We need a learning robot for children from six months to five years. It's three toys in one box: a little car that drives, talks and lights up, a body that rocks, and a head with things to press, turn and flip. Each has to be fun alone, and they stack into one figure, so parents get four ways to play. The car should notice when the body and the head are on it. Give it three play levels as the child grows, and a quiet setting. Plan for 300,000 a year.

Stacked and facing forward, as it goes in our box, keep it under 310 mm high, 270 wide and 200 long, and under 2 kg with its cells. It should run 15 hours on one set of ordinary household cells, which only an adult with a tool can get at. It drives on hard floor and short carpet, never faster than 0.3 m/s. Children will push it with the motor stopped, hold it back while it runs and get fingers at the wheels, and none of that may hurt them or break it. Anything they can grip must stand a 90 N pull. It will be knocked off tables, so plan on drops from 0.85 m. Work to EN 71-1 for under-threes: nothing that comes loose may fit the 31.7 mm small-parts cylinder.

We don't own a factory. A contract assembler builds it, and we may change assemblers, so it has to go together with screwdrivers and simple presses, with nothing set by feel. I need it at $14 or less at the factory gate. If a feature needs its own electronics, ask first whether the child would notice the difference.

---

**What the play asks for**

The energy comes first. I allow 2 W on average for driving, sound and light, so 15 hours takes 30 Wh. The stacked toy should weigh about 1.8 kg, or 17.7 N. At a rolling resistance of 5% on carpet it needs 0.9 N at the tread. Safety sets the rest: 90 N on all that a child can grip, from wheels, arms, ears and neck to antenna and flap, and no loose small part after a drop.

**One powered toy, two mechanical ones**

The price decides the layout. Cells, a board and a motor in the head would make its eyes move, but they add a second battery door and a second set of electronics. I put all the electrics in the car. The head's eyes are driven by the child's own push on an antenna, and the body has rolling beads and clicking claws.

Twelve lamps in the car shine through a clear lens, 96 mm across, up into the body. No wire crosses a coupling. Sprung contacts could report the stack, but they would lie open to wet fingers. Two plungers press switches in the car instead: the body's floor pushes one, and the head pushes the other through a rod in the body.

**Cells and the car's floor**

Four alkaline C cells hold 6 V × 7 Ah = 42 Wh. Four AA cells hold about 15 Wh, half of what is needed. Four D cells weigh about 290 g more and take the toy past 2 kg.

The C cells lie abreast in a bay of 108 × 56 mm, low in the car, with the gearbox behind them. The door has two hooks and two M3 screws in metal inserts, because it is opened often. Washers keep the screws in the door. Ribs beside the contacts stop a full-length cell after 0.3 mm in a drop, so the contact tongues are not pressed flat.

**Driving slowly and giving way**

A small brushed motor turns at 12,500 rpm unloaded. On 72 mm wheels a reduction of 180 gives 69 rpm, or 0.26 m/s. Spur stages of 12:36 would need five steps. A worm on 24 teeth, then 12:30 and 12:36, needs three.

| At the rear axle | N m |
| --- | --- |
| Needed on carpet, 0.9 N × 36 mm | 0.032 |
| Motor's rated 1.25 mN m × 180 × just under 25% efficiency | 0.055 |
| Clutch slips | 0.15 |
| Motor stall, 6.2 mN m × 180 × 25% | 0.28 |

The worm can't be driven backwards, so a child who pushes the car would load the teeth. A clutch on the axle limits that: a spring presses six 45-degree ramps on the output gear into a hub. At 15 N, a radius of 6.5 mm and a friction of 0.2 it slips at 15 × 6.5 × 1.2/0.8 = 146 N mm. That is about 4 N at the tread for a caught finger. On worn cells at 4.8 V the stall falls to 0.22 N m by the same sum, and I estimate 0.17 after the drop in cells and fuse, so the clutch should still slip first. The controller also stops the motor after a second above 0.7 A.

One motor drives both rear wheels, so the car goes forward and back and doesn't steer. A second motor and gearbox would buy steering, and the price rules them out.

**Wheels that stay on**

Each wheel has two halves, since a closed hollow wheel can't leave a mould. Three screws from the inner side close it. The rear wheels trap an elastomer band, which twelve ribs drive.

The axles are 5 mm cold-headed steel with 4 mm knurled tips, pressed 8 mm into the hubs. A 90 N pull spreads over π × 4 × 8 = 100 mm², or 0.9 MPa; how much grip the ABS keeps as it creeps is to be tested. The tips pass every bearing without scraping it.

**Two couplings for two ways of playing**

The body locks to the car with a quarter-turn bayonet: two lugs on a 40 mm boss, and two opposed acetal leaves that click. The same joint at the neck would let go whenever the child turned the head. There a round knob with a sprung latch under its rim lets the head turn all the way round. A red panel low on the head's back pushes the latch 4.5 mm to release it.

The latch catches the knob at one edge, so leverage can load one of the knob's three screws with more than the 90 N of a pull. The body's cover is nearly flat out to a radius of 44 mm, so it supports the head against nodding.

**Eyes without a motor**

The antenna slides 20 mm. Its rack turns a 12-tooth pinion of module 1, and a 50-tooth wheel drives 24 teeth on each eye: 20/(2π × 6) × 50/24 = 1.1 turns. A spring of 0.29 N/mm, from about 4 N at rest to 10 N pressed, brings it back.

A slap could strip the teeth, so two leaves grip a twelve-sided wheel between pinion and gear. I estimate that they slip at 0.08 N m, about 13 N on the rack. The same leaf serves the claws, the waist and the dial ear, so one small moulding fills seven places.

**Materials and moulds**

At 300,000 a year every plastic piece that isn't bought is injection moulded. Outer shells are ABS, which takes knocks well, with walls of 2 to 2.5 mm and about 1 degree of draft. Windows, lens and bead chamber are polycarbonate, with thicker screw bosses because it cracks under lasting hoop strain. The working gears are acetal and nylon, and most meshes pair the two so that they wear less. Contacts are stamped phosphor bronze.

The head's seam runs through the holes for antenna, ears and neck, so antenna and ears are laid in and trapped.

**Boards, leads and bought parts**

Motor, speaker, switches, connectors, cells, beads and screws are standard. The main board hangs in the upper shell under the lens. Small boards carry the level switch (off and three levels) and the volume switch.

Twelve 26 AWG wires plug into five sockets on the main board's rear edge. Soldering them at the assembler's would take more than screwdrivers and presses, so all twelve come on their parts: two each on motor, speaker, volume board and battery contacts, and four on the level board. The floor is bought with those contacts in it and the door's inserts set hot, and the boards with their switches and sockets soldered on. The leads are long enough for the shell to lie open beside the floor while they are plugged in.

**Building and opening it**

1. Start from the floor with its inserts, contacts and battery leads in place. Close the gearbox round motor, gears and rear axle, then fit it, the front axle and the front panel with its level board in the floor.
2. Fit buttons, lens, speaker and the other two boards in the shell, plug the leads and close the car. Press the wheels on, then fit cells and door.
3. Lay leaves, claws, bead floor, rod and beads in the bowl, and screw on the cover.
4. Fit gears, eyes and visor to the face plate, build the head backwards from there, lay in antenna and ears, and close the back.

The clutch hub is pressed to a step on the axle, so its spring load needs no setting. Car, body and head open again with a screwdriver; wheels, clutch hub and worm stay pressed on. The cost is 74 thread-forming screws, in three sizes.

**Check against the brief**

| Target | Verdict |
| --- | --- |
| 310 × 270 × 200 mm | Met: 279 high, 239 wide, 172 long, facing forward |
| Under 2 kg | 1.8 kg by estimate; to be weighed |
| 15 hours | To be tested: 42 Wh nominal for 30 Wh, but cells give less as they sag; motor at rated load and lamps together take 6 V × (0.38 + 0.2) A = 3.5 W, so the software must pause them to average 2 W |
| 0.3 m/s at most | 0.26 unloaded at 6 V, 0.28 at 6.4 V; to be tested, as motors vary and the margin is small: one 8% fast passes it on fresh cells, so the controller must cap the motor's voltage |
| Hard floor and short carpet | 0.055 N m for 0.032; to be tested |
| Pushed, held back, fingers at wheels | Clutch at 0.15 N m by calculation; to be tested |
| 90 N pull | To be tested; each ear hangs on one 2.9 mm screw, and the neck's latch pulls on one side of its knob, so both need a sum with leverage first; antenna, flap and volume peg are open too |
| Drops and small parts | To be tested; the 8 mm beads depend on the cover staying whole, and its 2 mm wall must grow if it cracks. The rest of EN 71-1, such as loudness, also awaits its tests |
| Cells behind a tool | Met: two M3 screws hold the door |
| Senses the stack, three levels, quiet setting | Switches are in place for all three; the software is to be tested |
| Body rocks; head to press, turn and flip | Head met: antenna, dial ear and a flap that swings 180 degrees. The body has a flat 51 mm across inside a curve of 60 mm radius; if trials show that it settles too soon, the flat must shrink |
| Simple tools, nothing set by feel | Met but for the screws' torques: all 2 + 2 + 2 + 2 + 4 = 12 leads come soldered on and the door's inserts come set, so the assembler only drives screws, pushes parts and plugs in by hand, and presses on wheels, clutch hub and worm; the worm needs a press with a depth stop, and the screwdrivers a set torque for each screw and plastic, still to be worked out |
| $14 | Not costed. One motor, a head and body without electrics, and one shared click leaf serve it; the screw count works against it, and so do the ready-wired parts and the ready-fitted floor, whose added cost has to be worked out |

Known trade-offs: moves are timed, with no encoder, so distances vary with floor and cells. The worm train wastes about three quarters of the motor's power.

design.py (build123d, millimetres) builds the pieces and their assembly, and ends with product, the parts list, where each made piece names the folder of its shop programs. Its other words: bodies: what moves as one, the first standing still; joins: how the copies of a body hold; joints: a tree, each at 0 in the pose drawn; stops: copies that meet at the end of a range; couples: gears, screws, belts and cables; followers: pushed along until they touch; rolls: how it runs on the floor; springs: their two ends; cables: drawn only; order: each copy with the way it comes from, and how far; show: about six seconds of the product at work; along: threaded on before the wire is fixed; bends: pressed aside as the other moves; yearly: how many are made in a year; spec: the ratings, loads, sizes and flows of such a product; turn: leaves its place by turning; drives: what moves each axis. Part 1 of 4:

FILE: design.py
"""4-in-1 learning robot: a driving base, a rocking body and a head, which stack into one figure. It faces -y; its left is +x."""

import functools
import math

from build123d import *


# Moulding and fastening
WALL, THIN, RIB = 2.5, 2, 1.4  # large shells, small shells, ribs
DRAFT, FINE = 1, 0.6  # degrees, on skins and on ribs and bores
PLAY = 0.2  # a side, between mouldings that move
BOSS, PILOT, CLEAR = 6, 2.3, 3.3  # for thread-forming screws of 2.9
SMALL_BOSS, SMALL_PILOT, SMALL_CLEAR = 4.6, 1.75, 2.5  # for those of 2.2
PC_BOSS, PC_PILOT = 7.3, 2.55  # for those of 2.9 in polycarbonate, which bears less hoop strain
WELL = 6.6  # counterbore for a screw's head and the driver
LEAF_L, LEAF_W, LEAF_T, LEAF_SPAN, LEAF_SET = 28, 5, 1.3, 24, 0.45  # click leaf and its preload, of which a journal's play takes 0.2
CLICKS, CLICK_R = 12, 12  # flats of a click wheel, radius over its corners
CLICK_FLAT = CLICK_R * math.cos(math.pi / CLICKS)

NECK_TURN = 17

# Base shell and floor
BASE_W, BASE_L, BASE_R = 164, 142, 14
FOOT_Z, BELLY_Z, SEAM_Z, DECK_Z, DECK_R = 8.5, 12, 24, 72, 6
ARCH_X, FOOT_X = 48, 66  # the belly falls to the feet between these
AXLE_Z, FRONT_Y, REAR_Y = 36, -50, 50
AXLE_D, AXLE_BORE, AXLE_TIP = 5, 5.3, 4  # the knurled tips are thinner than every bore that they pass
POD_X, POD_L, POD_Z = 87.5, 20, (13, 57)  # housings of the rear axle
TONGUE = 12  # width of the floor's half of an axle bearing
DISH_Z, DISH_FLAT, DISH_R = 63, 35, 63
LENS_R, LENS_FLANGE, LENS_SCREW_R = 48, (59, 61), 54.5  # the clear middle of the dish
LENS_LEGS, LENS_LEG_HOLE = [(-23.5, -2.5), (23.5, -2.5)], 6.4  # they pass through the board, and stand on the bay
WINDOW_W, WINDOW_Z, WINDOW_BEVEL = 138, (20, 60), 1
BASE_SCREWS = [(s * x, y) for s in (-1, 1) for x, y in ((12, -59), (70, 2), (36, 58.5))]
TOWER_Z = 48  # the shell's bosses stand on the floor's towers
BUTTON_X, BUTTON_Y, BUTTON_ARC, BUTTON_TOP = (21, 76.5), (-66.1, -13), 64.8, 75.1
BUTTON_STOP, BUTTON_FLANGE, BUTTON_TRAVEL = 68, 1.5, 2.4
BUTTON_AT, BUTTON_GUIDE, BUTTON_GUIDE_D, BUTTON_POST = (59, -48), (59, -39), 6.4, (69, -13.3)  # its switch, its guide in the board, its rear stop
BUTTON_DOWN = BUTTON_STOP - BUTTON_FLANGE - BUTTON_TRAVEL  # the flange lands on that post and on the front panel
PANEL_Y, PANEL_W, PANEL_Z = -67.3, 142, (16.5, BUTTON_DOWN)
PANEL_RIBS, PANEL_BEAM = (-69, -51, -33, 33, 69), (17, 6)  # x of the floor's ribs behind it; inner end and depth of the flanges on its top edge
LEVEL_AT, LEVEL_STEP, LEVEL_SET = (52, 38.5), 4, 2  # slider: off and three levels, set to the second
LEVEL_SCREWS = [(LEVEL_AT[0] + s * 10.5, LEVEL_AT[1] - s * 9.5) for s in (-1, 1)]
LEVEL_BOARD_Y = -58.3
VOLUME_AT, VOLUME_TURN, VOLUME_TRAVEL, PEG_D, PEG_TOP = (64, 51), -36, 4, 8, 79
VOLUME_BOARD_Z, VOLUME_SCREW = 55.5, 10
GRILLE_AT, GRILLE_RINGS, GRILLE_HOLE = (-58, 45), ((6.5, 8), (10.5, 13), (14.5, 18)), 2.2
SPEAKER_Z, CLAMP_Z, CLAMP_TURN, CLAMP_SCREW = 65.5, 62.3, 55, 23

# Battery bay: four C cells (IEC LR14, 26.2 x 50) abreast
CELL_D, CELL_L, CELL_PITCH, CELL_Z = 26.2, 50, 27, 28.4
CELL_X = [(k - 1.5) * CELL_PITCH for k in range(4)]
BAY_W, BAY_L, BAY_Y, BAY_TOP, DOOR_Z, DOOR_PAD = 108, 56, -16.5, 42, 14, 16
KEEPER_D, KEEPER_T = 6, 0.5  # washers that keep the door's screws
INSERT_Z = DOOR_PAD + KEEPER_T
DOOR_SCREWS = [(s * CELL_PITCH, BAY_Y - 35) for s in (-1, 1)]  # each in line with a rib and a hook of the door
DOOR_LAP, DOOR_RIB_Z, HOOK_W, HOOK_L = 2, 22, 8, 3
SCOOP_W, SCOOP_L, SCOOP_Y, SCOOP_TOP = 10, 20, BAY_Y - 12, 32  # room for a finger beside the first cell
STRIP, CONTACT_W, CONTACT_H, TANG_W, TANG_BARB = 0.38, 18, 27.5, 8, 0.3
PRONG_W, PRONG_ROOT = 0.8, -7.5  # a tang's barbs stand on two prongs, which slits set free
LEAF_ROOT, TONGUE_L, TONGUE_W, TONGUE_R, TONGUE_ANGLE, TONGUE_FREE = 3, 14, 6, 3 * STRIP, 13.5, 10
TOE_L, TOE_ANGLE = 1.8, 40  # the tongue's end is turned back, so that a cell slides over a round heel
CELL_PIP, CELL_FLOAT = 1.6, 0.3  # a knock moves a cell so far, onto a rib
BRIDGE_CELLS, TAG_H, TAG_EYE = (-CELL_PITCH / 2, CELL_PITCH / 2), 5.5, 5.7

# Boards
BOARD_T, BOARD_Z, BOARD_W, BOARD_Y = 1.6, 51, 128, (-53.5, 9)
BOARD_SCREWS = [(s * x, y) for s in (-1, 1) for x, y in ((44, -38), (57, -6))]
PLUNGERS = [(0, 0), (0, -11)]  # the first senses the head, the second the body
BOARD_RESTS = [(-8, -5.5), (8, -5.5)]  # ribs on the bay, under their switches
SENSE_PUSH, STEM_GRIP = 2.1, 2  # how far the stack presses their switches; depth of a stem in its cap
SOCKETS = {"Battery": (-46, 2), "Speaker": (-35, 2), "Motor": (35, 2), "Volume": (45, 2), "Level": (56, 4)}  # x on the rear edge, ways
WIRE_D = 1.2  # 26 AWG

# Wheels
WHEEL_D, WHEEL_W, WHEEL_X, WHEEL_EDGE = 72, 31, 88.5, 9
TREAD, RIBS = (10.5, 20.5), 60  # from the inner face
FRONT_R, REAR_R, BAND_SEAT = 35, 33.5, 32.3
BAND_KEYS, BAND_KEY_D, END_FLOAT = 12, 2, 0.4  # ribs that drive a band; play of an axle to each side
WHEEL_SCREW_R, WHEEL_SCREW_Z, HUB_DEPTH, HUB_GRIP = 22, 14, 22, 8
AXLE_END = WHEEL_X + HUB_DEPTH - 2

# Wheel drive: worm to 24, 12 to 30, 12 to 36, so 180 to 1
MODULE, WORM_D, WORM_BORE, PINION, SHIFT = 0.6, 7, 1.92, 12, 0.3
WORM_WHEEL, MIDDLE_WHEEL, OUTPUT_WHEEL = 24, 30, 36
MOTOR_Y, MOTOR_Z, WORM_Y = 37.5, 24, (3, 14)  # the can's front; the worm's ends ahead of it
FIRST = (MOTOR_Y - 9.5, MOTOR_Z + (WORM_D + MODULE * WORM_WHEEL) / 2)
BOX_X, BOX_Y, BOX_Z, BOX_WALL = (-13, 29), (17, 67.5), (14.7, 56), 1.5
BOX_SCREWS, BOX_FEET, BOX_FOOT_Z = [(20.8, 50), (63.5, 52)], [(-18, 27), (34, 27)], 23.5
PIN_D, PIN_X = 2, (-7, 23)
PIN_FLOAT, PIN_CORE = 0.3, 2.6  # from a pin's end to the floor of its hole; the hollow behind that floor
OUTPUT_X, CLUTCH_X, RAMPS, RAMP_H, CLUTCH_LIFT = (12, 18), (18, 25.5), 6, 1, 1.3
COLLAR_X, COLLAR_D = (-2, 0), 8.2  # headed on the rear axle: the clutch spring's seat
SPRING_PIN, GEAR_SEAT, CLUTCH_SEAT = 6.3, 5.7, 5.2  # the axle steps down from there: in the spring, under the gear, knurled in the clutch hub
BOX_DOWEL, BOX_SPIGOT = (20.2, 17.9), 1

# Stack couplings
HUB_D, HUB_TOP, LUG_R, LUG_W, LUG_Z = 40, 70.8, 25, 12, (65.65, 68.3)  # a plunger sinks flush with the hub before its switch bottoms
LOCK_TURN, DETENT_TURNS, DETENT_RISE = 90, (63, 243), 0.8  # two opposed leaves, so that the bowl's play cancels
POST_D, NECK_D, NECK_Z, KNOB_TOP, KNOB_SCREW, KNOB_SEAT = 34.4, 26, (128.3, 132.9), 140, 7.8, 127.8
ROD_D, ROD_Z, ROD_GUIDE, ROD_SEAT, ROD_RISE = 4, (71, 141.6), 78, 97, 3.5

# Body
BOWL_R, RIM_R, BELT_Z, RIM_Z, COVER_Z = 70.4, 69, 90, 106, 125.75
WELL_R, WELL_Z = 34, 71  # light well inside the bowl
BODY_SCREWS = [(sx * 36, sy * 42) for sx in (-1, 1) for sy in (-1, 1)]
ARM_Y, ARM_D, CLAW_X, CLAW_DEPTH, CLAW_DROP, CLAW_EDGE = -20, 18, 69.6, 23, 2, 1.4
ARM_X, ARM_WHEEL_X = 42.5, (44.7, 49.3)  # inner end and click wheel
BEAD_D, BEAD_R = 8, 59.5

# Head: rows are y, half width, bottom, top, upper and lower corner radius
FACE_ROW, BROW_ROW = (-45, 85, 125.5, 224.5, 36, 33), (-20, 84.4, 125.8, 224.1, 35.6, 33)
SEAM_ROW, BACK_ROW = (0, 83.8, 126.04, 211, 20, 33), (65, 81.3, 126.8, 210, 16.3, 33)
BACK_EDGE, NOTCH = 14, (18.5, 12.5, 214)  # the notch's half widths at top and bottom, and its floor
VISOR_STEP, VISOR_Y, VISOR_WALL = -63.5, -71, 2.8
BROW_POSTS, CHIN_POSTS, BROW_POST_Y = [(-44, 216.5), (44, 216.5)], [(-49.5, 133.5), (49.5, 133.5)], -29
HEAD_SCREWS = [(s * x, z) for s in (-1, 1) for x, z in ((72, 199.5), (50, 137.5))]
HEAD_WELL = 8
HEAD_SCREW_Y = 40
PLATE_Y, CARRIER_Y = (-43, -41), (-24, -22)  # face plate; gear carrier
CARRIER_SCREWS = [(s * x, z) for s in (-1, 1) for x, z in ((30, 140), (44, 199))]
EYE_X, EYE_Z, EYE_D, EYE_Y, PUPIL_D, PUPIL_OFF = 37, 171.5, 58, -62, 23, 15.2
EYE_SHAFT, EYE_FLAT, EYE_JOURNALS, PUPIL_SEAT = 7, 2.7, (11, 14.5), EYE_Y + 8.5
COG_TEETH, COG_MODULE = 40, 1.7
EYE_TEETH, DRIVE_TEETH, TRAIN_Y, DRIVE_TUBE = 24, 50, (-36, -29.5), 16  # module 1: a stroke turns the eyes 1.1 times
SLIP_Y = (-33.3, -28.2, -26.4)  # the eyes' slip clutch: its click wheel's front and back, and the back of its flange
ANTENNA_X, ANTENNA_Y, STEM_D, STROKE = 45, 20, 38, 20
CAP_W, CAP_H, CAP_L, CAP_Z, CAP_EDGE, CAP_SCREW, STEM_SCREW_Z = 75, 41, 50, 258.5, 11, 22, 208
STEM_FOOT, STEM_KEY, STEM_STOP, STEM_SEAT = 168, 176, 207.85, 200
RACK_Z, RACK_W, RACK_BACK = (167.5, 200), 10, 5
GUIDE_Z, GUIDE_SCREWS = (145.5, 184), [(ANTENNA_X + s * 26, 149.5) for s in (-1, 1)]
GUIDE_TAB_Y = ANTENNA_Y - 23.3
EAR_X, EAR_Z, EAR_R, LOBE_R, LOBES, EAR_H = 85.1, 170, 35.5, 39.5, 8, 13.5
EAR_SPIGOT, EAR_NECK, EAR_SCREW_R, EAR_PAD = 20, 4.6, 31, 3.5
FLAP_R, FLAP_PIN = 26.7, 3.6
RELEASE_W, RELEASE_H, RELEASE_Z = 80, 28, 148.5
RELEASE_RIB_X, RELEASE_RIB_H = 31, 4  # ribs over its window keep the panel square while it is pressed in
LATCH_Z, LATCH_TRAVEL, LATCH_RISER, LATCH_SPRING_Z, LATCH_POST_Y, LATCH_W, LATCH_LIP = (129.1, 132.75), 4.5, 38, RELEASE_Z, 12, 44, 2.5
HOOD_W, HOOD_Y = 35.8, 25  # inside width and rear end of the hood that shuts the neck's hole off from the gears; it stands clear of the knob, and bears no side load

# Bought units
MOTOR_D, MOTOR_FLATS, MOTOR_BODY, MOTOR_CAP, MOTOR_TABS = 20.1, 15.1, 25, 5, 3  # can motor of size 130
MOTOR_SHAFT, MOTOR_SHAFT_L, MOTOR_BOSS, MOTOR_BOSS_H = 2, 9, 6.1, 1.6
PUSH_W, PUSH_H, PUSH_OUT, PUSH_STEM, PUSH_TRAVEL, PUSH_PIN, PUSH_ROW = 7, 7.2, 12, 3, 2.5, 2.54, 5  # push switch
LEVEL_SWITCH, LEVEL_LEVER = (24, 7, 5), 3  # four-way slide switch
LEVEL_PINS = [(x, y) for y in (-1.5, 1.5) for x in (-8, -4, 0, 4, 8)]
SLIDE_L, SLIDE_W, SLIDE_H, SLIDE_LEVER, SLIDE_LEVER_X, SLIDE_LEVER_Y = 12.7, 6.9, 8, 4, 4, 3  # two-way slide switch
SLIDE_PIN, SLIDE_PINS = 1.2, [(-4.7, 0), (0, 0), (4.7, 0)]
SPEAKER_D, SPEAKER_H, SPEAKER_RIM, SPEAKER_RIM_H, SPEAKER_TRAY, SPEAKER_FLOOR, SPEAKER_CUP, SPEAKER_VENT = 36, 5.5, 2.4, 0.7, 3, 29, 16, 3

# Coil springs: wire, outside diameter, active coils, free and fitted length
SPRINGS = {
    "Clutch spring": (0.8, 8.2, 5, 18.6, OUTPUT_X[0] - COLLAR_X[1]),  # 13 N seated, 15 N on top of the ramps, which slip at 0.15 N m
    "Rod spring": (0.4, 6.5, 7, 26, ROD_SEAT - ROD_GUIDE),
    "Antenna spring": (1, 16, 10, 65, STEM_SEAT - STEM_FOOT + STROKE),  # 4 N at rest, 10 N pressed
    "Latch spring": (0.7, 8.4, 9, 33, LATCH_RISER - LATCH_POST_Y),
}


UP, DOWN = (Align.CENTER, Align.CENTER, Align.MIN), (Align.CENTER, Align.CENTER, Align.MAX)
ADD, CUT, KEEP, ASIDE = Mode.ADD, Mode.SUBTRACT, Mode.INTERSECT, Mode.PRIVATE


def tan(degrees):
    return math.tan(math.radians(degrees))


def polar(r, degrees, centre=(0, 0)):
    return centre[0] + r * math.cos(math.radians(degrees)), centre[1] + r * math.sin(math.radians(degrees))


def across(axis, at):
    """The sketch plane square to an axis: its coordinates are (y, z) for X, (x, z) for Y and (x, y) for Z."""
    return {"X": Plane.YZ.offset(at), "Y": Plane.XZ.offset(-at), "Z": Plane.XY.offset(at)}[axis]


def rect(x0, x1, y0, y1, r=0):
    return [(x0, y0, r), (x1, y0, r), (x1, y1, r), (x0, y1, r)]


def centred(w, h, r=0, at=(0, 0)):
    return rect(at[0] - w / 2, at[0] + w / 2, at[1] - h / 2, at[1] + h / 2, r)


def placed(corners, at=(0, 0), turn=0):
    return [(*polar(c[1], turn + 90, polar(c[0], turn, at)), *c[2:]) for c in corners]


def flipped(corners):
    return [(-c[0], *c[1:]) for c in reversed(corners)]


def corners_of(corners):
    """Each corner of a closed outline with the directions into and out of it, and its radius."""
    points = [Vector(c[0], c[1]) for c in corners]
    for k, p in enumerate(points):
        yield p, (p - points[k - 1]).normalized(), (points[(k + 1) % len(points)] - p).normalized(), corners[k][2] if len(corners[k]) > 2 else 0


def inset(corners, by):
    """An anticlockwise outline moved inward; its radii follow."""
    moved = []
    for p, a, b, r in corners_of(corners):
        q = p + Vector(-a.Y - b.Y, a.X + b.X) * (by / (1 + a.dot(b)))
        moved.append((q.X, q.Y, r and max(r - math.copysign(1, a.cross(b).Z) * by, 0.2)))
    return moved


def outline(corners):
    """A face from corners (x, y) or (x, y, radius)."""
    turns = []
    for p, a, b, r in corners_of(corners):
        half = math.acos(max(-1, min(1, a.dot(b)))) / 2
        reach = r * math.tan(half)
        turns.append((p - a * reach, p + (b - a).normalized() * (r / math.cos(half) - r) if r else None, p + b * reach))
    edges = []
    for (start, middle, end), following in zip(turns, turns[1:] + turns[:1]):
        if middle is not None:
            edges.append(Edge.make_three_point_arc(start, middle, end))
        if (following[0] - end).length > 1e-6:
            edges.append(Edge.make_line(end, following[0]))
    return Face(Wire(edges))


def prism(axis, corners, start, end, draft=DRAFT, mode=ADD):
    """An extrusion along an axis that has its outline at start, and narrows toward end by the draft (widens, if that is negative)."""
    far = inset(corners, abs(end - start) * tan(draft))
    return loft([across(axis, start) * outline(corners), across(axis, end) * outline(far)], ruled=True, mode=mode)


def pins(axis, spots, d, start, end, draft=FINE, mode=ADD):
    """Round bosses or holes along an axis, d across at start and narrowing toward end like a prism."""
    length, made = abs(end - start), []
    far = d / 2 - length * tan(draft)
    for spot in spots:
        a, b = (across(axis, at).from_local_coords(spot) for at in (start, end))
        plane = Plane(a, x_dir=across(axis, 0).x_dir, z_dir=b - a)
        made.append(Solid.make_cone(d / 2, far, length, plane) if draft else Solid.make_cylinder(d / 2, length, plane))
    return add(made, mode=mode)


def holes(axis, spots, d, start, end, draft=0):
    return pins(axis, spots, d, start, end, draft, CUT)


def bosses(axis, spots, tip, root, depth, d=BOSS, pilot=PILOT):
    """Screw bosses with their pilot holes, d across at the tip."""
    pins(axis, spots, d, tip, root, -FINE)
    holes(axis, spots, pilot, tip, tip + math.copysign(depth, root - tip), FINE)


def clear_bosses(axis, spots, tip, root, depth):
    bosses(axis, spots, tip, root, depth, PC_BOSS, PC_PILOT)


def small_bosses(axis, spots, tip, root, depth=6.5):
    bosses(axis, spots, tip, root, depth, SMALL_BOSS, SMALL_PILOT)


def turned(profile, at=(0, 0), mode=ADD):
    """A profile of corners (r, z) or (r, z, radius), revolved about an upright axis."""
    return revolve(Pos(*at) * (Plane.XZ * outline(profile)), Axis((*at, 0), (0, 0, 1)), mode=mode)


def gear_face(teeth, module, shift=0, less=0, backlash=0.15):
    """Involute teeth of 20 degrees, each flank as one arc; a tooth points along +x. All round, they are smaller by less."""
    pitch, involute = module * teeth / 2, lambda angle: math.tan(angle) - angle
    base, tip, root = pitch * math.cos(math.radians(20)), pitch + module * (1 + shift) - less, pitch - module * (1.25 - shift) - less
    thick = (math.pi / 2 + 2 * shift * tan(20) - backlash / 2) / teeth + involute(math.radians(20)) - less / base
    half = lambda r: math.degrees(thick - involute(math.acos(min(base / r, 1))))
    low = max(base, root)
    flank = [low, low + 0.45 * (tip - low), tip]
    edges = []
    for k in range(teeth):
        at, step = 360 * k / teeth, 360 / teeth
        rising, falling = [polar(r, at - half(r)) for r in flank], [polar(r, at + half(r)) for r in flank[::-1]]
        gap = [falling[-1], *([polar(root, at + half(low)), polar(root, at + step - half(low))] if root < low else []), polar(low, at + step - half(low))]
        edges += [Edge.make_three_point_arc(*rising), Edge.make_line(rising[-1], falling[0]), Edge.make_three_point_arc(*falling)]
        edges += [Edge.make_line(a, b) for a, b in zip(gap, gap[1:])]
    return Face(Wire(edges))


def teeth(count, module, z0, z1, shift=0, turn=0, draft=0):
    ends = [across("Z", z) * gear_face(count, module, shift, (z - z0) * tan(draft)).rotate(Axis.Z, turn) for z in (z0, z1)]
    return loft(ends, ruled=True) if draft else extrude(ends[0], z1 - z0, dir=(0, 0, 1))


def click_wheel(centre=(0, 0)):
    return [polar(CLICK_R, (k + 0.5) * 360 / CLICKS, centre) for k in range(CLICKS)]


def ribbed(r, height, count):
    """The outline of a tread: rounded ribs that stand so high over radius r."""
    step, edges = 360 / count, []
    for k in range(count):
        edges.append(Edge.make_three_point_arc(polar(r, (k - 0.33) * step), polar(r + height, k * step), polar(r, (k + 0.33) * step)))
        edges.append(Edge.make_line(polar(r, (k + 0.33) * step), polar(r, (k + 0.67) * step)))
    return Face(Wire(edges))


# ---------------------------------------------------------------- Base

PLAN = centred(BASE_W, BASE_L, BASE_R)
POD = centred(2 * POD_X, POD_L, 1.5, (0, REAR_Y))
WINDOW = [(x * (WINDOW_W / 2 - (z - SEAM_Z) * tan(FINE)), z, 5) for x, z, _ in rect(-1, 1, *WINDOW_Z)]
BEARINGS = [(s, x, y) for s in (-1, 1) for x, y in ((BASE_W / 2, FRONT_Y), (POD_X, REAR_Y))]
VOLUME_SCREWS = [polar(s * VOLUME_SCREW, VOLUME_TURN + 90, VOLUME_AT) for s in (-1, 1)]
CLAMP_SCREWS = [polar(s * CLAMP_SCREW, CLAMP_TURN, GRILLE_AT) for s in (-1, 1)]
DOOR_SEAT = DOOR_PAD - 1.5
LENS_SCREWS = [polar(LENS_SCREW_R, 90 + 72 * k) for k in range(5)]
DOOR_EDGE = BAY_Y + BAY_L / 2 + DOOR_LAP  # its rear edge, with the hooks
HOOK_Z = (BELLY_Z + WALL + 0.1, BELLY_Z + WALL + 0.1 + THIN)
PANEL_BACK = PANEL_Y + THIN


def button_outline():
    """The left button fills the deck's corner outside the dish."""
    a, b = -66, -21
    p, q = polar(BUTTON_ARC, a), polar(BUTTON_ARC, b)
    return [(BUTTON_X[0], BUTTON_Y[0], 1.7), (BUTTON_X[1], BUTTON_Y[0], 11), (BUTTON_X[1], BUTTON_Y[1], 7), (q[0] - (BUTTON_Y[1] - q[1]) * tan(b), BUTTON_Y[1], 3),
            (*polar(BUTTON_ARC / math.cos(math.radians(b - a) / 2), (a + b) / 2), BUTTON_ARC), (BUTTON_X[0], p[1] - (BUTTON_X[0] - p[0]) / tan(a), 1.7)]


def window():
    """The opening for the front panel, with its bevelled frame."""
    skin = -BASE_L / 2 + 0.3
    return loft([across("Y", y) * outline(inset(WINDOW, -by)) for y, by in ((skin - WINDOW_BEVEL, 2 * WINDOW_BEVEL), (skin + WINDOW_BEVEL, 0), (PANEL_Y - 0.2, 0))], ruled=True, mode=ASIDE)


def dish(down):
    reach = DISH_R + 9
    top = DISH_Z + (DECK_Z - DISH_Z) * (reach - DISH_FLAT) / (DISH_R - DISH_FLAT)
    return [(0, DISH_Z - down), (DISH_FLAT, DISH_Z - down, 60), (reach, top - down), (0, top - down)]


@functools.cache
def shell_form(wall=0):
    """The upper shell's outside, or with a wall its room."""
    with BuildPart() as pods:
        prism("Z", inset(POD, wall), SEAM_Z, POD_Z[1] - wall)
        chamfer(pods.edges().group_by(Axis.Z)[-1].filter_by(Axis.X), 0.9 if not wall else 0.1)
    with BuildPart() as form:
        prism("Z", inset(PLAN, wall), SEAM_Z, DECK_Z - wall)
        fillet(form.edges().group_by(Axis.Z)[-1], DECK_R - wall)
        add(pods.part)
        turned(dish(wall), mode=CUT)
    return form.part


def lap(wall, height):
    """The inner half of the wall above the seam, less the pods' mouths."""
    with BuildPart() as ring:
        prism("Z", inset(PLAN, wall), SEAM_Z, SEAM_Z + height)
        prism("Z", centred(BASE_W, POD_L - 2 * wall, 0, (0, REAR_Y)), SEAM_Z, SEAM_Z + height, 0, CUT)
    return ring.part


def make_base_shell():
    ceiling = DECK_Z - WALL
    with BuildPart() as inside:
        for side in (button_outline(), flipped(button_outline())):  # guides and stops of the buttons
            prism("Z", inset(side, -2.7), BUTTON_STOP, ceiling + 1, 0)
        turned([(16.5, SPEAKER_Z), (18.2, SPEAKER_Z), (18.3, CLAMP_Z + 0.7), (19.4, CLAMP_Z + 0.7), (19.5, ceiling + 1), (16.4, ceiling + 1)], GRILLE_AT)
        pins("Z", BASE_SCREWS, BOSS, TOWER_Z, DECK_Z, -FINE)
        pins("Z", BOARD_SCREWS, BOSS, BOARD_Z, DECK_Z, -FINE)
        pins("Z", VOLUME_SCREWS, SMALL_BOSS, VOLUME_BOARD_Z, DECK_Z, -FINE)
        pins("Z", CLAMP_SCREWS, SMALL_BOSS, CLAMP_Z, DECK_Z, -FINE)
        pins("Z", LENS_SCREWS, SMALL_BOSS, LENS_FLANGE[1], DECK_Z, -FINE)
        pins("Z", [(0, 0)], 2 * (LENS_R + PLAY + RIB), LENS_FLANGE[1], DECK_Z, -FINE)  # the lens's flange bears on this collar
        for x, y in BASE_SCREWS[::3]:  # ribs behind the front panel
            prism("Z", rect(x - RIB / 2, x + RIB / 2, PANEL_BACK + 0.3, y), TOWER_Z, DECK_Z, -FINE)
        for x in (-5, 5):  # forks over the front panel
            prism("Z", rect(x - RIB / 2, x + RIB / 2, -BASE_L / 2, PANEL_Y + THIN + 2), PANEL_Z[1] - 2, DECK_Z, -FINE)
        prism("Z", rect(-8, 8, PANEL_Y - 0.1, PANEL_Y + THIN + 0.1), PANEL_Z[1] + 0.1, WINDOW_Z[1], 0, CUT)
    with BuildPart() as shell:
        add(shell_form())
        add(shell_form(WALL) - inside.part, mode=CUT)
        add(lap(WALL / 2 - 0.1, 2.3), mode=CUT)
        add(window(), mode=CUT)
        for side in (button_outline(), flipped(button_outline())):
            prism("Z", inset(side, -0.3), DECK_Z + 0.5, BUTTON_STOP - 0.5, -FINE, CUT)
        for s, x, y in BEARINGS:
            prism("Z", centred(8, TONGUE + 0.3, 0, (s * (x - 2), y)), SEAM_Z, AXLE_Z, DRAFT, CUT)
        holes("X", [(FRONT_Y, AXLE_Z), (REAR_Y, AXLE_Z)], AXLE_BORE, -POD_X - 1, POD_X + 1)
        holes("Z", [polar(r, 360 * k / n, GRILLE_AT) for r, n in GRILLE_RINGS for k in range(n)], GRILLE_HOLE, SPEAKER_Z, DECK_Z + 1)
        slot = placed(centred(PEG_D + VOLUME_TRAVEL + 2.6, PEG_D + 0.6, PEG_D / 2 + 0.3), VOLUME_AT, VOLUME_TURN)
        prism("Z", slot, ceiling - 0.5, DECK_Z, 0, CUT)
        prism("Z", slot, DECK_Z - 1, DECK_Z + 0.2, -68, CUT)  # the peg stands in a shallow dish
        holes("Z", [(0, 0)], 2 * (LENS_R + PLAY), LENS_FLANGE[0], DECK_Z, FINE)  # for the light hub's lens
        holes("Z", LENS_SCREWS, SMALL_PILOT, LENS_FLANGE[1], LENS_FLANGE[1] + 6, FINE)
        holes("Z", BASE_SCREWS, PILOT, TOWER_Z, TOWER_Z + 19, FINE)
        holes("Z", BOARD_SCREWS, PILOT, BOARD_Z, BOARD_Z + 16, FINE)
        holes("Z", VOLUME_SCREWS, SMALL_PILOT, VOLUME_BOARD_Z, VOLUME_BOARD_Z + 12, FINE)
        holes("Z", CLAMP_SCREWS, SMALL_PILOT, CLAMP_Z, ceiling, FINE)
    return shell.part


@functools.cache
def floor_form(wall=0):
    """The floor's outside, or with a wall its room: a belly between two feet."""
    half = [(ARCH_X, BELLY_Z + wall, 40), (FOOT_X, FOOT_Z + wall, 15), (BASE_W, FOOT_Z + wall), (BASE_W, SEAM_Z + 1)]
    with BuildPart() as pods:
        prism("Z", inset(POD, wall), SEAM_Z, POD_Z[0] + wall)
    with BuildPart() as form:
        prism("Z", inset(PLAN, wall), SEAM_Z, 0, 2)
        prism("Y", half + flipped(half), -BASE_L, BASE_L, 0, KEEP)
        fillet([e for e in form.edges() if e.bounding_box().max.Z < SEAM_Z - 5 and e.length < BASE_L - 20 - 2 * wall or e.bounding_box().max.Z < FOOT_Z + wall + 0.01 and abs(e.center().X) > FOOT_X + 9], 4 - wall)
        add(pods.part)
    return form.part


BAY = centred(BAY_W, BAY_L, 1, (0, BAY_Y))
SCOOP = centred(2 * SCOOP_W, SCOOP_L, 6, (-BAY_W / 2, SCOOP_Y))


def hook_slots(gap=0):
    """The door's hooks pass through the bay's rear wall here."""
    return [prism("Z", inset(rect(x - HOOK_W / 2 - 0.3, x + HOOK_W / 2 + 0.3, DOOR_EDGE - 3, DOOR_EDGE + 0.45), -gap), BELLY_Z - 1, HOOK_Z[1] + 0.3 + gap, FINE, ASIDE) for x, _ in DOOR_SCREWS]


def door_outline(gap=0):
    with BuildSketch() as door:
        add([outline(inset(corners, -DOOR_LAP - gap)) for corners in (BAY, SCOOP)])
        for x, y in DOOR_SCREWS:  # an ear for each screw
            add(outline(centred(15 + 2 * gap, 16 + 2 * gap, 4.5 + gap, (x, y + 3))))
    return door.sketch


def make_base_floor():
    """All but its rim."""
    inner, roof = BELLY_Z + WALL, BAY_TOP + THIN
    with BuildPart() as rim:
        add(lap(WALL / 2 + 0.1, 2))
        prism("Z", inset(PLAN, WALL), SEAM_Z, SEAM_Z + 2, 0, CUT)
        prism("Z", centred(BASE_W, POD_L - 2, 0, (0, REAR_Y)), SEAM_Z, SEAM_Z + 2, 0, CUT)
    with BuildPart() as inside:
        prism("Z", inset(BAY, -THIN), roof, FOOT_Z, -FINE)
        prism("Z", inset(SCOOP, -THIN), SCOOP_TOP + THIN, FOOT_Z, -FINE)
        extrude(across("Z", FOOT_Z) * door_outline(2), DOOR_Z + THIN - FOOT_Z)
        for x, _ in DOOR_SCREWS:  # the hooks lie on the belly
            prism("Z", rect(x - HOOK_W / 2 - 0.25, x + HOOK_W / 2 + 0.25, DOOR_EDGE + PLAY, DOOR_EDGE + HOOK_L), inner, HOOK_Z[1], -FINE, CUT)
        for at in BOARD_RESTS:
            prism("Z", centred(RIB, 14, 0, at), BOARD_Z - BOARD_T, roof, -FINE)
        pins("Z", DOOR_SCREWS, 13, INSERT_Z + THIN, FOOT_Z, -FINE)
        pins("Z", DOOR_SCREWS, 7.6, INSERT_Z + 7, FOOT_Z, -FINE)
        pins("Z", BASE_SCREWS, WELL + 3.6, TOWER_Z, FOOT_Z, -FINE)
        pins("Z", BOX_FEET, BOSS, BOX_FOOT_Z, BELLY_Z, -FINE)
        for s in (-1, 1):  # the buttons land on these posts
            for turn in (0, 90):
                prism("Z", placed(centred(7, 1.2), (s * BUTTON_POST[0], BUTTON_POST[1]), turn), BUTTON_DOWN, FOOT_Z + 1, -FINE)
        top, face = PANEL_Z[1] - THIN, PANEL_BACK + 0.6
        for x in PANEL_RIBS:  # each takes the front panel's foot in a fork, and backs it up to its top; those at the ends are tees
            prism("Z", rect(x - RIB / 2, x + RIB / 2, -BASE_L / 2 + 2, face + 1), WINDOW_Z[0] - 0.5, FOOT_Z + 1, -FINE)
            tee = [(x + 3, face), (x + 3, face + 1), (x + 0.5, face + 1), (x + 0.5, face + 9), (x - 0.5, face + 9), (x - 0.5, face + 1), (x - 3, face + 1), (x - 3, face)]
            prism("Z", tee if abs(x) > FOOT_X else rect(x - 0.55, x + 0.55, face, face + 9), top, FOOT_Z + 1, -FINE)
        prism("Z", rect(-PANEL_W / 2, PANEL_W / 2, PANEL_Y - 0.1, PANEL_BACK + 0.1), PANEL_Z[0], WINDOW_Z[0], 0, CUT)
    with BuildPart() as floor:
        add(floor_form())
        add(floor_form(WALL) - inside.part, mode=CUT)
        add(split(inside.part, across("Z", SEAM_Z), mode=ASIDE))
        add(rim.part)
        add(window(), mode=CUT)
        for s, x, y in BEARINGS:
            prism("Z", centred(WALL, TONGUE, 0, (s * (x - WALL / 2), y)), SEAM_Z, AXLE_Z)
        holes("X", [(FRONT_Y, AXLE_Z), (REAR_Y, AXLE_Z)], AXLE_BORE, -POD_X - 1, POD_X + 1)
        extrude(across("Z", 0) * door_outline(PLAY), DOOR_Z, mode=CUT)
        prism("Z", BAY, BAY_TOP, BELLY_Z, -FINE, CUT)
        prism("Z", SCOOP, SCOOP_TOP, BELLY_Z, -FINE, CUT)
        add(hook_slots(), mode=CUT)
        for y in (BAY_Y - 14, BAY_Y + 14):  # saddles of the cells
            add(prism("Z", centred(BAY_W + 2, RIB, 0, (0, y)), CELL_Z + 6, BAY_TOP + 1, -FINE, ASIDE).cut(
                *[Solid.make_cylinder(CELL_D / 2 + 0.1, 4, Plane((x, y - 2, CELL_Z), z_dir=(0, 1, 0))) for x in CELL_X]))
        for k, x in enumerate(CELL_X):  # a rib beside each contact takes a knock, so that the tongue is never pressed flat
            for s, side in ((-1, -(-1) ** k), (1, math.copysign(1, x))):
                end = CELL_L / 2 + CELL_FLOAT - CELL_PIP * (s == (-1) ** k)
                rib = centred(RIB, BAY_L / 2 + 1 - end, 0, (x + side * (CONTACT_W / 2 + 1.1), BAY_Y + s * (BAY_L / 2 + 1 + end) / 2))
                prism("Z", rib, BAY_TOP, CELL_Z - 6, FINE)
        for x in CELL_X:  # slots for the contacts' tangs
            for s in (-1, 1):
                prism("Z", centred(TANG_W + 0.1, 1, 0, (x, BAY_Y + s * (BAY_L / 2 - 0.5))), BAY_TOP - 0.1, BAY_TOP + THIN, 0, CUT)
        holes("Z", BASE_SCREWS, WELL, TOWER_Z - WALL, 0, -FINE)
        holes("Z", BASE_SCREWS, CLEAR, TOWER_Z - WALL, TOWER_Z)
        holes("Z", DOOR_SCREWS, 9.2, DOOR_Z, INSERT_Z, DRAFT)
        holes("Z", DOOR_SCREWS, 4, INSERT_Z, INSERT_Z + 5.5)
        holes("Z", BOX_FEET, PILOT, BOX_FOOT_Z, inner, FINE)
    return floor.part


def make_battery_door():
    with BuildPart() as door:
        extrude(across("Z", BELLY_Z) * door_outline(), DOOR_Z - BELLY_Z)
        for y in (BAY_Y - 14, BAY_Y + 14):  # cradles under the cells
            add(prism("Z", centred(BAY_W - 2, RIB, 0, (0, y)), DOOR_Z, DOOR_RIB_Z, FINE, ASIDE).cut(
                *[Solid.make_cylinder(CELL_D / 2 + 0.1, 4, Plane((x, y - 2, CELL_Z + 0.1), z_dir=(0, 1, 0))) for x in CELL_X]))
        for x in (-CELL_PITCH, 0, CELL_PITCH):  # beams between the cells
            prism("Z", centred(RIB, CELL_L, 0, (x, BAY_Y)), DOOR_Z, DOOR_RIB_Z, FINE)
        root = BAY_Y + CELL_L / 2 - 1
        for x, _ in DOOR_SCREWS:  # hooks
            hook = [(root, DOOR_Z), (DOOR_EDGE, DOOR_Z), (DOOR_EDGE, HOOK_Z[0]), (DOOR_EDGE + HOOK_L - 0.5, HOOK_Z[0]), (DOOR_EDGE + HOOK_L, HOOK_Z[0] + 0.5), (DOOR_EDGE + HOOK_L, HOOK_Z[1]),
                    (DOOR_EDGE - 2.3, HOOK_Z[1]), (DOOR_EDGE - 2.4, DOOR_Z + 0.6), (root, DOOR_Z + 0.6)]
            prism("X", hook, x - HOOK_W / 2, x + HOOK_W / 2, 0)
        pins("Z", DOOR_SCREWS, 8.8, DOOR_Z, DOOR_PAD)  # the screws' heads lie sunk in these pads
        holes("Z", DOOR_SCREWS, 6.2, BELLY_Z, DOOR_SEAT, DRAFT)
        holes("Z", DOOR_SCREWS, CLEAR, DOOR_SEAT, DOOR_PAD)
    return door.part


def contact(cells, tag):
    """A plate on the bay's end wall (y = 0) that hangs from barbed tangs (z = 0), with a sprung tongue for each cell."""
    root, radius = LEAF_ROOT - CONTACT_H, TONGUE_R
    with BuildPart() as plate:
        with BuildSketch(across("Y", 0)):
            add(outline(rect(cells[0] - CONTACT_W / 2, cells[-1] + CONTACT_W / 2, -CONTACT_H, 0, 1)))
            for x in cells:
                add(outline(placed(tang(tag), (x, 0))))
                add([outline(placed(slit, (x, 0))) for slit in prong_slits()], mode=CUT)
                add(outline(placed(tongue_slot(), (x, root))), mode=CUT)
                add(outline(centred(TONGUE_W, TONGUE_L, 0, (x, root + TONGUE_L / 2))), mode=CUT)
                if tag:
                    with Locations((x, TAG_EYE)):
                        Circle(0.7, mode=CUT)  # solder eye
        extrude(amount=-STRIP)
        centre, straight = (radius + STRIP, root), TONGUE_L - TOE_L - math.radians(TONGUE_ANGLE + TOE_ANGLE) * (radius + 0.43 * STRIP)
        arcs = [[polar(r, 180 - TONGUE_ANGLE * k / 2, centre) for k in range(3)] for r in (radius, radius + STRIP)]
        heel = polar(radius, 180 - TONGUE_ANGLE, polar(straight, 90 - TONGUE_ANGLE, arcs[1][2]))
        heels = [[polar(r, TOE_ANGLE * k / 2 - TONGUE_ANGLE, heel) for k in range(3)] for r in (radius + STRIP, radius)]
        with BuildSketch(Plane.YZ):  # a tongue
            with BuildLine():
                for arc, turn in zip(arcs, heels):
                    ThreePointArc(*arc)
                    Line(arc[2], turn[0])
                    ThreePointArc(*turn)
                Line(arcs[0][0], arcs[1][0])
                Polyline(heels[0][2], *[polar(TOE_L, 90 - TONGUE_ANGLE + TOE_ANGLE, turn[2]) for turn in heels], heels[1][2])
            make_face()
        blade = extrude(amount=TONGUE_W / 2, both=True, mode=ASIDE)
        add([blade.moved(Pos(x, 0, 0)) for x in cells])
    return plate.part


def tang(tag):
    """Its outline above the plate: a barbed prong each side of a blade, which on an end contact is the solder tag."""
    edge, blade = TANG_W / 2, TANG_W / 2 - 2 * PRONG_W
    half = [(edge, -1), (edge, THIN + 0.05), (edge + TANG_BARB + 0.05, THIN + 0.05), (edge - 0.3, THIN + 2), *([(blade, THIN + 2), (blade, THIN + tag, 1)] if tag else [])]
    return half + flipped(half)


def prong_slits():
    edge = TANG_W / 2
    right = [rect(edge - 2 * PRONG_W, edge - PRONG_W, PRONG_ROOT, THIN + 2.5, 0.3), rect(edge, edge + PRONG_W, PRONG_ROOT, 0.5, 0.3)]
    return right + [flipped(slit) for slit in right]


def tongue_slot():
    a, b = TONGUE_W / 2, TONGUE_W / 2 + 1
    return [(a, -0.5), (b, -0.5), (b, TONGUE_L + 1, 1), (-b, TONGUE_L + 1, 1), (-b, -0.5), (-a, -0.5), (-a, TONGUE_L), (a, TONGUE_L)]


def make_bridge_contact():
    return contact(BRIDGE_CELLS, 0)


def make_end_contact():
    return contact((0,), TAG_H)


def make_front_panel():
    back, slot = PANEL_BACK, centred(8, 8 + 3 * LEVEL_STEP, 4, LEVEL_AT)
    with BuildPart() as panel:
        prism("Y", rect(-PANEL_W / 2, PANEL_W / 2, *PANEL_Z, 3), back, PANEL_Y, 0)
        prism("Y", inset(slot, -2), PANEL_Y, PANEL_Y - 1, 25)  # bezel
        prism("Y", slot, back, PANEL_Y - 1, 0, CUT)
        for s in (-1, 1):  # the slider's guides
            prism("Y", centred(RIB, 40, 0, (LEVEL_AT[0] + s * (5.7 + RIB / 2), LEVEL_AT[1])), back, back + 2, 0)
        small_bosses("Y", LEVEL_SCREWS, LEVEL_BOARD_Y, back)
        beam = rect(PANEL_BEAM[0], PANEL_W / 2 - 3, PANEL_Z[1] - RIB, PANEL_Z[1])
        for corners in (beam, flipped(beam)):  # they stiffen its top edge, on which the buttons land
            prism("Y", corners, back, back + PANEL_BEAM[1], FINE)
    return panel.part


def make_level_slider():
    """It lies on the panel's back at z = 0, and its knob points to +z."""
    with BuildPart() as slider:
        prism("Z", centred(11, 32, 1), 0, -1.5, 0)  # covers the slot
        turned([(0, 0), (3.7, 0), (3.5, 7, 2), (0, 7)])
        prism("Z", centred(3.2, 3.2), -1.5, 5, 0, CUT)  # takes the switch's lever
    return slider.part


def make_volume_peg():
    top, tip = DECK_Z - WALL - PLAY, VOLUME_BOARD_Z + SLIDE_H + SLIDE_LEVER
    with BuildPart() as peg:
        prism("Z", centred(20, 12, 6), top, top - 1.5, 0)
        turned([(0, top), (PEG_D / 2, top), (PEG_D / 2 - 0.15, PEG_TOP, 3.2), (0, PEG_TOP)])
        pins("Z", [(0, 0)], PEG_D, top - 1.5, VOLUME_BOARD_Z + SLIDE_H + 0.3)
        prism("Z", centred(SLIDE_LEVER_X + PLAY, SLIDE_LEVER_Y + PLAY), VOLUME_BOARD_Z, tip, 0, CUT)  # takes the switch's lever
        holes("Z", [(0, 0)], SLIDE_LEVER_Y - 0.2, tip, PEG_TOP - 2.5, FINE)
    return peg.part


def make_left_button():
    flange, stem = BUTTON_STOP - BUTTON_FLANGE, BOARD_Z + PUSH_OUT
    with BuildPart() as button:
        prism("Z", button_outline(), BUTTON_STOP, BUTTON_TOP)
        fillet(button.edges().group_by(Axis.Z)[-1], 1.5)
        prism("Z", inset(button_outline(), -0.9), BUTTON_STOP, flange, 0)
        prism("Z", inset(button_outline(), 1.5), flange, BUTTON_TOP - THIN, DRAFT, CUT)
        pins("Z", [BUTTON_AT], 6.6, stem - STEM_GRIP, BUTTON_TOP - 1, -FINE)  # pushed on the switch's stem, whose spring holds it there and lifts the flange to its stop
        prism("Z", centred(PUSH_STEM - 0.04, PUSH_STEM - 0.04, 0, BUTTON_AT), stem - STEM_GRIP, stem, 0, CUT)
        holes("Z", [BUTTON_AT], 2.4, stem, BUTTON_TOP - THIN, FINE)
        tip = BOARD_Z - BOARD_T - 1  # a tube through the board keeps it level when a corner is pressed
        pins("Z", [BUTTON_GUIDE], BUTTON_GUIDE_D - 0.4, tip, BUTTON_TOP - 1, -FINE)
        holes("Z", [BUTTON_GUIDE], BUTTON_GUIDE_D - 2, tip, BUTTON_TOP - THIN, FINE)
    return button.part


def make_right_button():
    with BuildPart() as button:
        mirror(make_left_button(), Plane.YZ)
    return button.part

def make_light_hub():
    """The clear middle of the dish: the lamps shine through it, up into the body and out under the bowl, and the lugs on its boss lock the bowl."""
    r, (under, seat) = HUB_D / 2, LENS_FLANGE
    with BuildPart() as room:
        pins("Z", [(0, 0)], 2 * (LENS_R - THIN), under, DECK_Z)
        turned(dish(THIN), mode=CUT)
    with BuildPart() as hub:
        pins("Z", [(0, 0)], 2 * LENS_R, seat, DECK_Z)
        turned(dish(0), mode=CUT)
        pins("Z", [(0, 0)], 2 * (LENS_R + PLAY + RIB), seat, under, 0)
        for k in range(len(LENS_SCREWS)):  # ears
            prism("Z", placed(rect(LENS_R - 4, LENS_SCREW_R + 3.5, -4, 4, 2), turn=90 + 72 * k), seat, under, 0)
        add(room.part, mode=CUT)
        turned([(0, HUB_TOP), (r - 0.9, HUB_TOP), (r - 0.13, HUB_TOP - 0.7), (r, DISH_Z), (0, DISH_Z)])
        turned([(0, under), (r - THIN + 0.15, under), (r - THIN - 0.05, HUB_TOP - THIN, 1), (0, HUB_TOP - THIN)], mode=CUT)
        with BuildPart(mode=CUT):  # it is open under each lug, for the mould's core
            prism("Z", centred(LUG_W + 0.5, 2 * LUG_R + 0.5), under, LUG_Z[0], 2)
            pins("Z", [(0, 0)], HUB_D - 0.8, under, LUG_Z[0], -DRAFT, CUT)
        with BuildPart():  # lugs
            turned([(r - 1, LUG_Z[0]), (LUG_R, LUG_Z[0]), (LUG_R, LUG_Z[1] - 0.6), (LUG_R - 0.6, LUG_Z[1]), (r - 1, LUG_Z[1])])
            prism("Y", [(1.5 - LUG_W / 2, LUG_Z[0]), (LUG_W / 2 - 1.5, LUG_Z[0]), (LUG_W / 2, LUG_Z[0] + 0.6), (LUG_W / 2, HUB_TOP), (-LUG_W / 2, HUB_TOP), (-LUG_W / 2, LUG_Z[0] + 0.6)], -HUB_D, HUB_D, 0, KEEP)  # ramps
        bosses("Z", LENS_LEGS, BAY_TOP + THIN, DISH_Z - 1, DISH_Z - 2 * THIN - BAY_TOP, LENS_LEG_HOLE - 0.7, 3.2)  # hollow legs take a hand's weight to the floor
        holes("Z", LENS_SCREWS, SMALL_CLEAR, under, seat)
        pins("Z", PLUNGERS, ROD_D + 3.4, HUB_TOP - 1, BOARD_Z + PUSH_OUT + 1.6)
        holes("Z", PLUNGERS, ROD_D + 2 * PLAY, BOARD_Z, HUB_TOP)
    return hub.part


def make_plunger():
    length = WELL_Z - BOARD_Z - PUSH_OUT + SENSE_PUSH
    with BuildPart() as plunger:
        turned([(0, -STEM_GRIP), (3.5, -STEM_GRIP), (3.45, 1.5), (ROD_D / 2, 1.5), (ROD_D / 2 - 0.09, length, 1.2), (0, length)])
        prism("Z", centred(PUSH_STEM + PLAY, PUSH_STEM + PLAY), -STEM_GRIP, 0, 0, CUT)  # rests on the switch's stem
        holes("Z", [(0, 0)], 1.8, 0, length - THIN, FINE)
    return plunger.part


def make_speaker_clamp():
    ears, rim = [(-CLAMP_SCREW, 0), (CLAMP_SCREW, 0)], SPEAKER_Z - 1.2 - CLAMP_Z
    with BuildPart() as clamp:
        pins("Z", [(0, 0)], SPEAKER_D + 3, -THIN, 0)
        prism("Z", centred(2 * CLAMP_SCREW + 6, 7, 2), -THIN, 0, FINE)
        pins("Z", [(0, 0)], SPEAKER_D - 0.4, 0, rim)
        holes("Z", [(0, 0)], SPEAKER_D - 4.4, rim, -THIN, DRAFT)
        holes("Z", ears, SMALL_CLEAR, -THIN, 0)
    return clamp.part


# Wheels: each stands on its inner face, with its axis along z

WHEEL_SCREWS = [polar(WHEEL_SCREW_R, 60 + 120 * k) for k in range(3)]
KEYS = [polar(BAND_SEAT, 360 * (k + 0.4) / BAND_KEYS) for k in range(BAND_KEYS)]  # each under a rib of the tread


def wheel_hub(r, band, nose):
    """The inner half; with a band it carries the band's seat. The nose spaces it off the shell."""
    seam = TREAD[0]
    rim = [(BAND_SEAT, seam), (BAND_SEAT - 0.12, TREAD[1]), (BAND_SEAT - 1.7, TREAD[1])] if band else [(r - 1.3, seam), (r - 1.35, seam + 2), (r - 2.4, seam + 2)]
    with BuildPart() as hub:
        turned([(0, 0), (r - 0.3, 0, WHEEL_EDGE), (r, seam), *rim, (rim[-1][0] - 0.25, THIN + 0.2, WHEEL_EDGE - 3), (0, THIN + 0.2)])
        if band:
            pins("Z", KEYS, BAND_KEY_D, *TREAD)
        pins("Z", [(0, 0)], AXLE_D + 3.8, HUB_DEPTH, 1, -FINE)
        pins("Z", [(0, 0)], AXLE_D + 5, 0, -nose)
        for k in range(3):
            prism("Z", placed(rect(3.5, WHEEL_SCREW_R - 3.5, -RIB / 2, RIB / 2), turn=60 + 120 * k), WHEEL_SCREW_Z - 3, 1, -FINE)
        pins("Z", WHEEL_SCREWS, WELL + 3.4, WHEEL_SCREW_Z, 1, -FINE)
        holes("Z", WHEEL_SCREWS, WELL, WHEEL_SCREW_Z - WALL, 0, -FINE)
        holes("Z", WHEEL_SCREWS, CLEAR, 0, WHEEL_SCREW_Z)
        bore, grip, end = AXLE_D / 2, AXLE_TIP / 2 - 0.025, AXLE_END - WHEEL_X  # its far end grips the axle's knurl
        turned([(0, -nose), (bore + 0.7, -nose), (bore + 0.25, 0.6 - nose), (bore + 0.05, end - HUB_GRIP - 1), (grip, end - HUB_GRIP + 0.1), (grip, end), (0, end)], mode=CUT)
    return hub.part


def make_front_hub():
    return wheel_hub(FRONT_R, False, WHEEL_X - BASE_W / 2 - END_FLOAT)


def make_rear_hub():
    return wheel_hub(REAR_R, True, WHEEL_X - POD_X - END_FLOAT)


def make_front_cap():
    r, top = FRONT_R, WHEEL_W - THIN - 0.2
    with BuildPart() as cap:
        turned([(0, WHEEL_W), (r - 0.5, WHEEL_W, WHEEL_EDGE), (r, TREAD[0]), (0, TREAD[0])])
        tread = ribbed(r + 0.1, WHEEL_D / 2 - r - 0.1, RIBS)
        loft([across("Z", TREAD[0]) * tread, across("Z", TREAD[1]) * tread.scale(0.993)], ruled=True)
        turned([(0, TREAD[0]), (r - 1.15, TREAD[0]), (r - 1.2, TREAD[0] + 2.2), (r - 2.2, TREAD[0] + 2.2), (r - 2.7, top, WHEEL_EDGE - THIN), (0, top)], mode=CUT)
        bosses("Z", WHEEL_SCREWS, WHEEL_SCREW_Z, top + 1, top - WHEEL_SCREW_Z)
    return cap.part


def make_rear_cap():
    r, top, lip = REAR_R, WHEEL_W - THIN - 0.2, BAND_SEAT - 1.85
    with BuildPart() as cap:
        turned([(0, WHEEL_W), (r - 0.3, WHEEL_W, WHEEL_EDGE), (r, TREAD[1]), (lip, TREAD[1]), (lip - 0.05, TREAD[1] - 2), (lip - 1.1, TREAD[1] - 2), (lip - 1.3, top, 3), (0, top)])
        turned([(22.4, WHEEL_W), (22.8, WHEEL_W - 0.4), (23.6, WHEEL_W - 0.4), (24, WHEEL_W)], mode=CUT)  # ring round the badge
        bosses("Z", WHEEL_SCREWS, WHEEL_SCREW_Z, top + 1, top - WHEEL_SCREW_Z)
    return cap.part


def make_traction_band():
    with BuildPart() as band:
        extrude(across("Z", TREAD[0]) * ribbed(WHEEL_D / 2 - 1.1, 1.1, RIBS), TREAD[1] - TREAD[0], dir=(0, 0, 1))
        holes("Z", [(0, 0)], 2 * BAND_SEAT - 0.8, *TREAD)  # stretched on its seat
        holes("Z", KEYS, BAND_KEY_D, *TREAD)
    return band.part


def axle_profile(middle=()):
    """Radius and place along the axle: a chamfered tip and a shoulder at each end, and between them any steps."""
    r, tip, neck = AXLE_D / 2, AXLE_TIP / 2, AXLE_END - HUB_GRIP
    end = [(r, neck - 1), (tip, neck), (tip, AXLE_END - 0.4), (tip - 0.4, AXLE_END), (0, AXLE_END)]
    return [(a, -z) for a, z in reversed(end)] + list(middle) + end


def clutch_steps():
    """The collar seats the spring, the first step stops the gear's lift, and the second the clutch hub."""
    r, stop = AXLE_D / 2, OUTPUT_X[0] - CLUTCH_LIFT
    steps = ((COLLAR_D, *COLLAR_X), (SPRING_PIN, COLLAR_X[1], stop), (GEAR_SEAT, stop, CLUTCH_X[0] + 0.3), (CLUTCH_SEAT, CLUTCH_X[0] + 0.3, CLUTCH_X[1] - 0.3))
    return [(r, COLLAR_X[0]), *[(d / 2, z) for d, *ends in steps for z in ends], (r, CLUTCH_X[1])]


def make_front_axle():
    """Knurled under the hubs."""
    with BuildPart() as rod:
        turned(axle_profile())
    return rod.part


def make_rear_axle():
    """Knurled under the hubs and the clutch hub."""
    with BuildPart() as rod:
        turned(axle_profile(clutch_steps()))
    return rod.part


# ---------------------------------------------------------------- Wheel drive
# Gears are built along z, which is the robot's x

OUTPUT = (REAR_Y, AXLE_Z)


def middle_shaft():
    """Where the middle gear meshes with both its neighbours."""
    a, b, span = MODULE * (PINION + MIDDLE_WHEEL) / 2, MODULE * (PINION + OUTPUT_WHEEL) / 2, math.dist(FIRST, OUTPUT)
    return polar(a, bearing(FIRST, OUTPUT) + math.degrees(math.acos((a * a + span * span - b * b) / (2 * a * span))), FIRST)


def bearing(a, b):
    return math.degrees(math.atan2(b[1] - a[1], b[0] - a[0]))


MIDDLE = middle_shaft()
LEAD_Y, LEAD_NOTCH = BOX_Y[1] - BOX_WALL - 1.2, 5.5  # the motor's leads leave by a notch in the seam, so deep
LEAD_SLOT = centred(1.8, 9, 0, (LEAD_Y, 42))
FIRST_X, MIDDLE_X = (-2.5, 8.5), (2.5, 19.5)  # ends of their hubs
CASE = [(BOX_Y[0], BOX_Z[0], 3), (BOX_Y[1], BOX_Z[0], 3), (BOX_Y[1], 41, 6), (55, 52, 8), (42, BOX_Z[1], 10), (29, BOX_Z[1], 8), (BOX_Y[0], 38, 8)]


def gearbox_half(way):
    """The half toward -x (way -1) or +x, with the bearings of pins, axle and motor."""
    end = BOX_X[way > 0]
    inner, k = end - way * BOX_WALL, way > 0
    foot, y = BOX_FEET[k], MOTOR_Y + MOTOR_BODY - MOTOR_CAP - 1
    stop = PIN_X[k] + way * PIN_FLOAT
    with BuildPart() as cradle:  # keeps the can from turning; the left one stays under the output gear
        prism("X", rect(y - RIB / 2, y + RIB / 2, BOX_Z[0] + 1, MOTOR_Z + (0 if k else MOTOR_FLATS / 2 + 2)), 0, inner, -FINE)
        with BuildSketch(across("Y", y)):
            with Locations((0, MOTOR_Z)):
                Circle(MOTOR_D / 2 + 0.05)
                Rectangle(MOTOR_D + 1, MOTOR_FLATS + 0.1, mode=KEEP)
        extrude(amount=THIN, both=True, mode=CUT)
    with BuildPart() as half:
        prism("X", CASE, 0, end, FINE)
        prism("X", rect(*BOX_Y, BOX_Z[0] + 8, BOX_Z[1], 3), 0, way * THIN, FINE)  # flange
        prism("X", inset(CASE, BOX_WALL), 0, inner, FINE, CUT)
        prism("X", rect(MOTOR_Y - 0.1 - RIB, MOTOR_Y - 0.1, BOX_Z[0] + 1, MOTOR_Z + 5), 0, inner, -FINE)  # holds the motor's nose
        holes("Y", [(0, MOTOR_Z)], MOTOR_BOSS + 0.1, MOTOR_Y - 3, MOTOR_Y + 1)
        add(cradle.part)
        prism("X", rect(MOTOR_Y + MOTOR_BODY + 0.1, BOX_Y[1] - 1, MOTOR_Z + 3.7, MOTOR_Z + 3.7 + RIB), k * LEAD_NOTCH, inner, -FINE)  # stop behind the motor
        for spot, hub in ((FIRST, FIRST_X), (MIDDLE, MIDDLE_X)):
            pins("X", [spot], 4.6, hub[k] + way * PLAY, inner + way * 0.5, -FINE)
            holes("X", [spot], PIN_D + 0.03 + 2 * abs(PIN_X[k] - hub[k]) * tan(FINE), hub[k], stop, FINE)  # the pin's end seats in the taper, and the floor stops it
            holes("X", [spot], PIN_CORE, end, stop + way * BOX_WALL, FINE)
            holes("X", [spot], PIN_D + 1.1, hub[k] + way * PLAY, hub[k] + way * (PLAY + 1), 30)  # lead-in
        tip = (COLLAR_X[0], CLUTCH_X[1])[k] + way * (END_FLOAT + 0.6)  # the wheels meet the shell before the clutch meets the box
        pins("X", [OUTPUT], AXLE_D + 3.2, tip, inner + way * 0.5, -FINE)
        holes("X", [OUTPUT], AXLE_D + PLAY, end, tip, -FINE)
        holes("X", [OUTPUT], AXLE_D + 1, tip, tip + way * 0.8, 35)
        pins("X", [BOX_DOWEL], 4.6, 0, inner + way * 0.5, -FINE)
        prism("X", rect(foot[1] - 5, foot[1] + 5, BOX_FOOT_Z, BOX_FOOT_Z + 2.2), end - way * 0.5, foot[0] + way * 4, FINE)
        slot = [(abs(foot[0]) - CLEAR / 2, -CLEAR / 2, 1.6), (abs(foot[0]) + 5, -CLEAR / 2 - 0.1), (abs(foot[0]) + 5, CLEAR / 2 + 0.1), (abs(foot[0]) - CLEAR / 2, CLEAR / 2, 1.6)]
        prism("Z", placed(slot, (0, foot[1]), 90 - 90 * way), BOX_FOOT_Z - 1, BOX_FOOT_Z + 3, 0, CUT)
        if way > 0:
            prism("X", LEAD_SLOT, 0, LEAD_NOTCH, FINE, CUT)
            small_bosses("X", BOX_SCREWS, -BOX_SPIGOT, 6.5)  # these bosses and the dowel enter the other half, and locate it
            pins("X", [BOX_DOWEL], 2.4, 0, -3, 2)
            holes("X", [BOX_DOWEL], 3, end, THIN, FINE)
        else:
            pins("X", BOX_SCREWS, 6.4, -THIN, -THIN - BOX_SPIGOT)
            holes("X", BOX_SCREWS, SMALL_BOSS + 0.06, -BOX_SPIGOT, 0, -8)
            holes("X", BOX_SCREWS, SMALL_CLEAR, 0, -THIN - BOX_SPIGOT)
            holes("X", [BOX_DOWEL], 2.46, 0, inner, FINE)
    return half.part


def make_gearbox_right():
    return gearbox_half(-1)


def make_gearbox_left():
    return gearbox_half(1)


def make_worm():
    """Single start, right-handed; it lies along the motor's shaft, which is z."""
    lead, r = math.pi * MODULE, WORM_D / 2
    gap = lambda depth: lead / 4 + 0.06 - depth * tan(20)
    groove = [(r - depth, s * gap(depth)) for depth, s in ((1.25 * MODULE, -1), (-1.1 * MODULE, -1), (-1.1 * MODULE, 1), (1.25 * MODULE, 1))]
    turn = sweep(Plane.XZ * outline(groove), Edge.make_helix(lead, lead, r), is_frenet=True)
    with BuildPart() as worm:
        root, tip = r - 1.25 * MODULE - 0.1, r + MODULE
        turned([(0, WORM_Y[0]), (root, WORM_Y[0]), (tip, WORM_Y[0] + 1.5), (tip, WORM_Y[1] - 1.5), (root, WORM_Y[1]), (0, WORM_Y[1])])
        for k in range(1, 9):
            add(turn.moved(Pos(0, 0, MOTOR_Y - FIRST[0] + (k - 5) * lead)), mode=CUT)
        holes("Z", [(0, 0)], WORM_BORE, *WORM_Y)  # pressed on the knurled shaft
    return worm.part


def pin_bore(ends):
    """A gear's bore: the mould's two pins meet in its middle."""
    for end in ends:
        holes("Z", [(0, 0)], PIN_D + 0.1, sum(ends) / 2, end, -FINE)
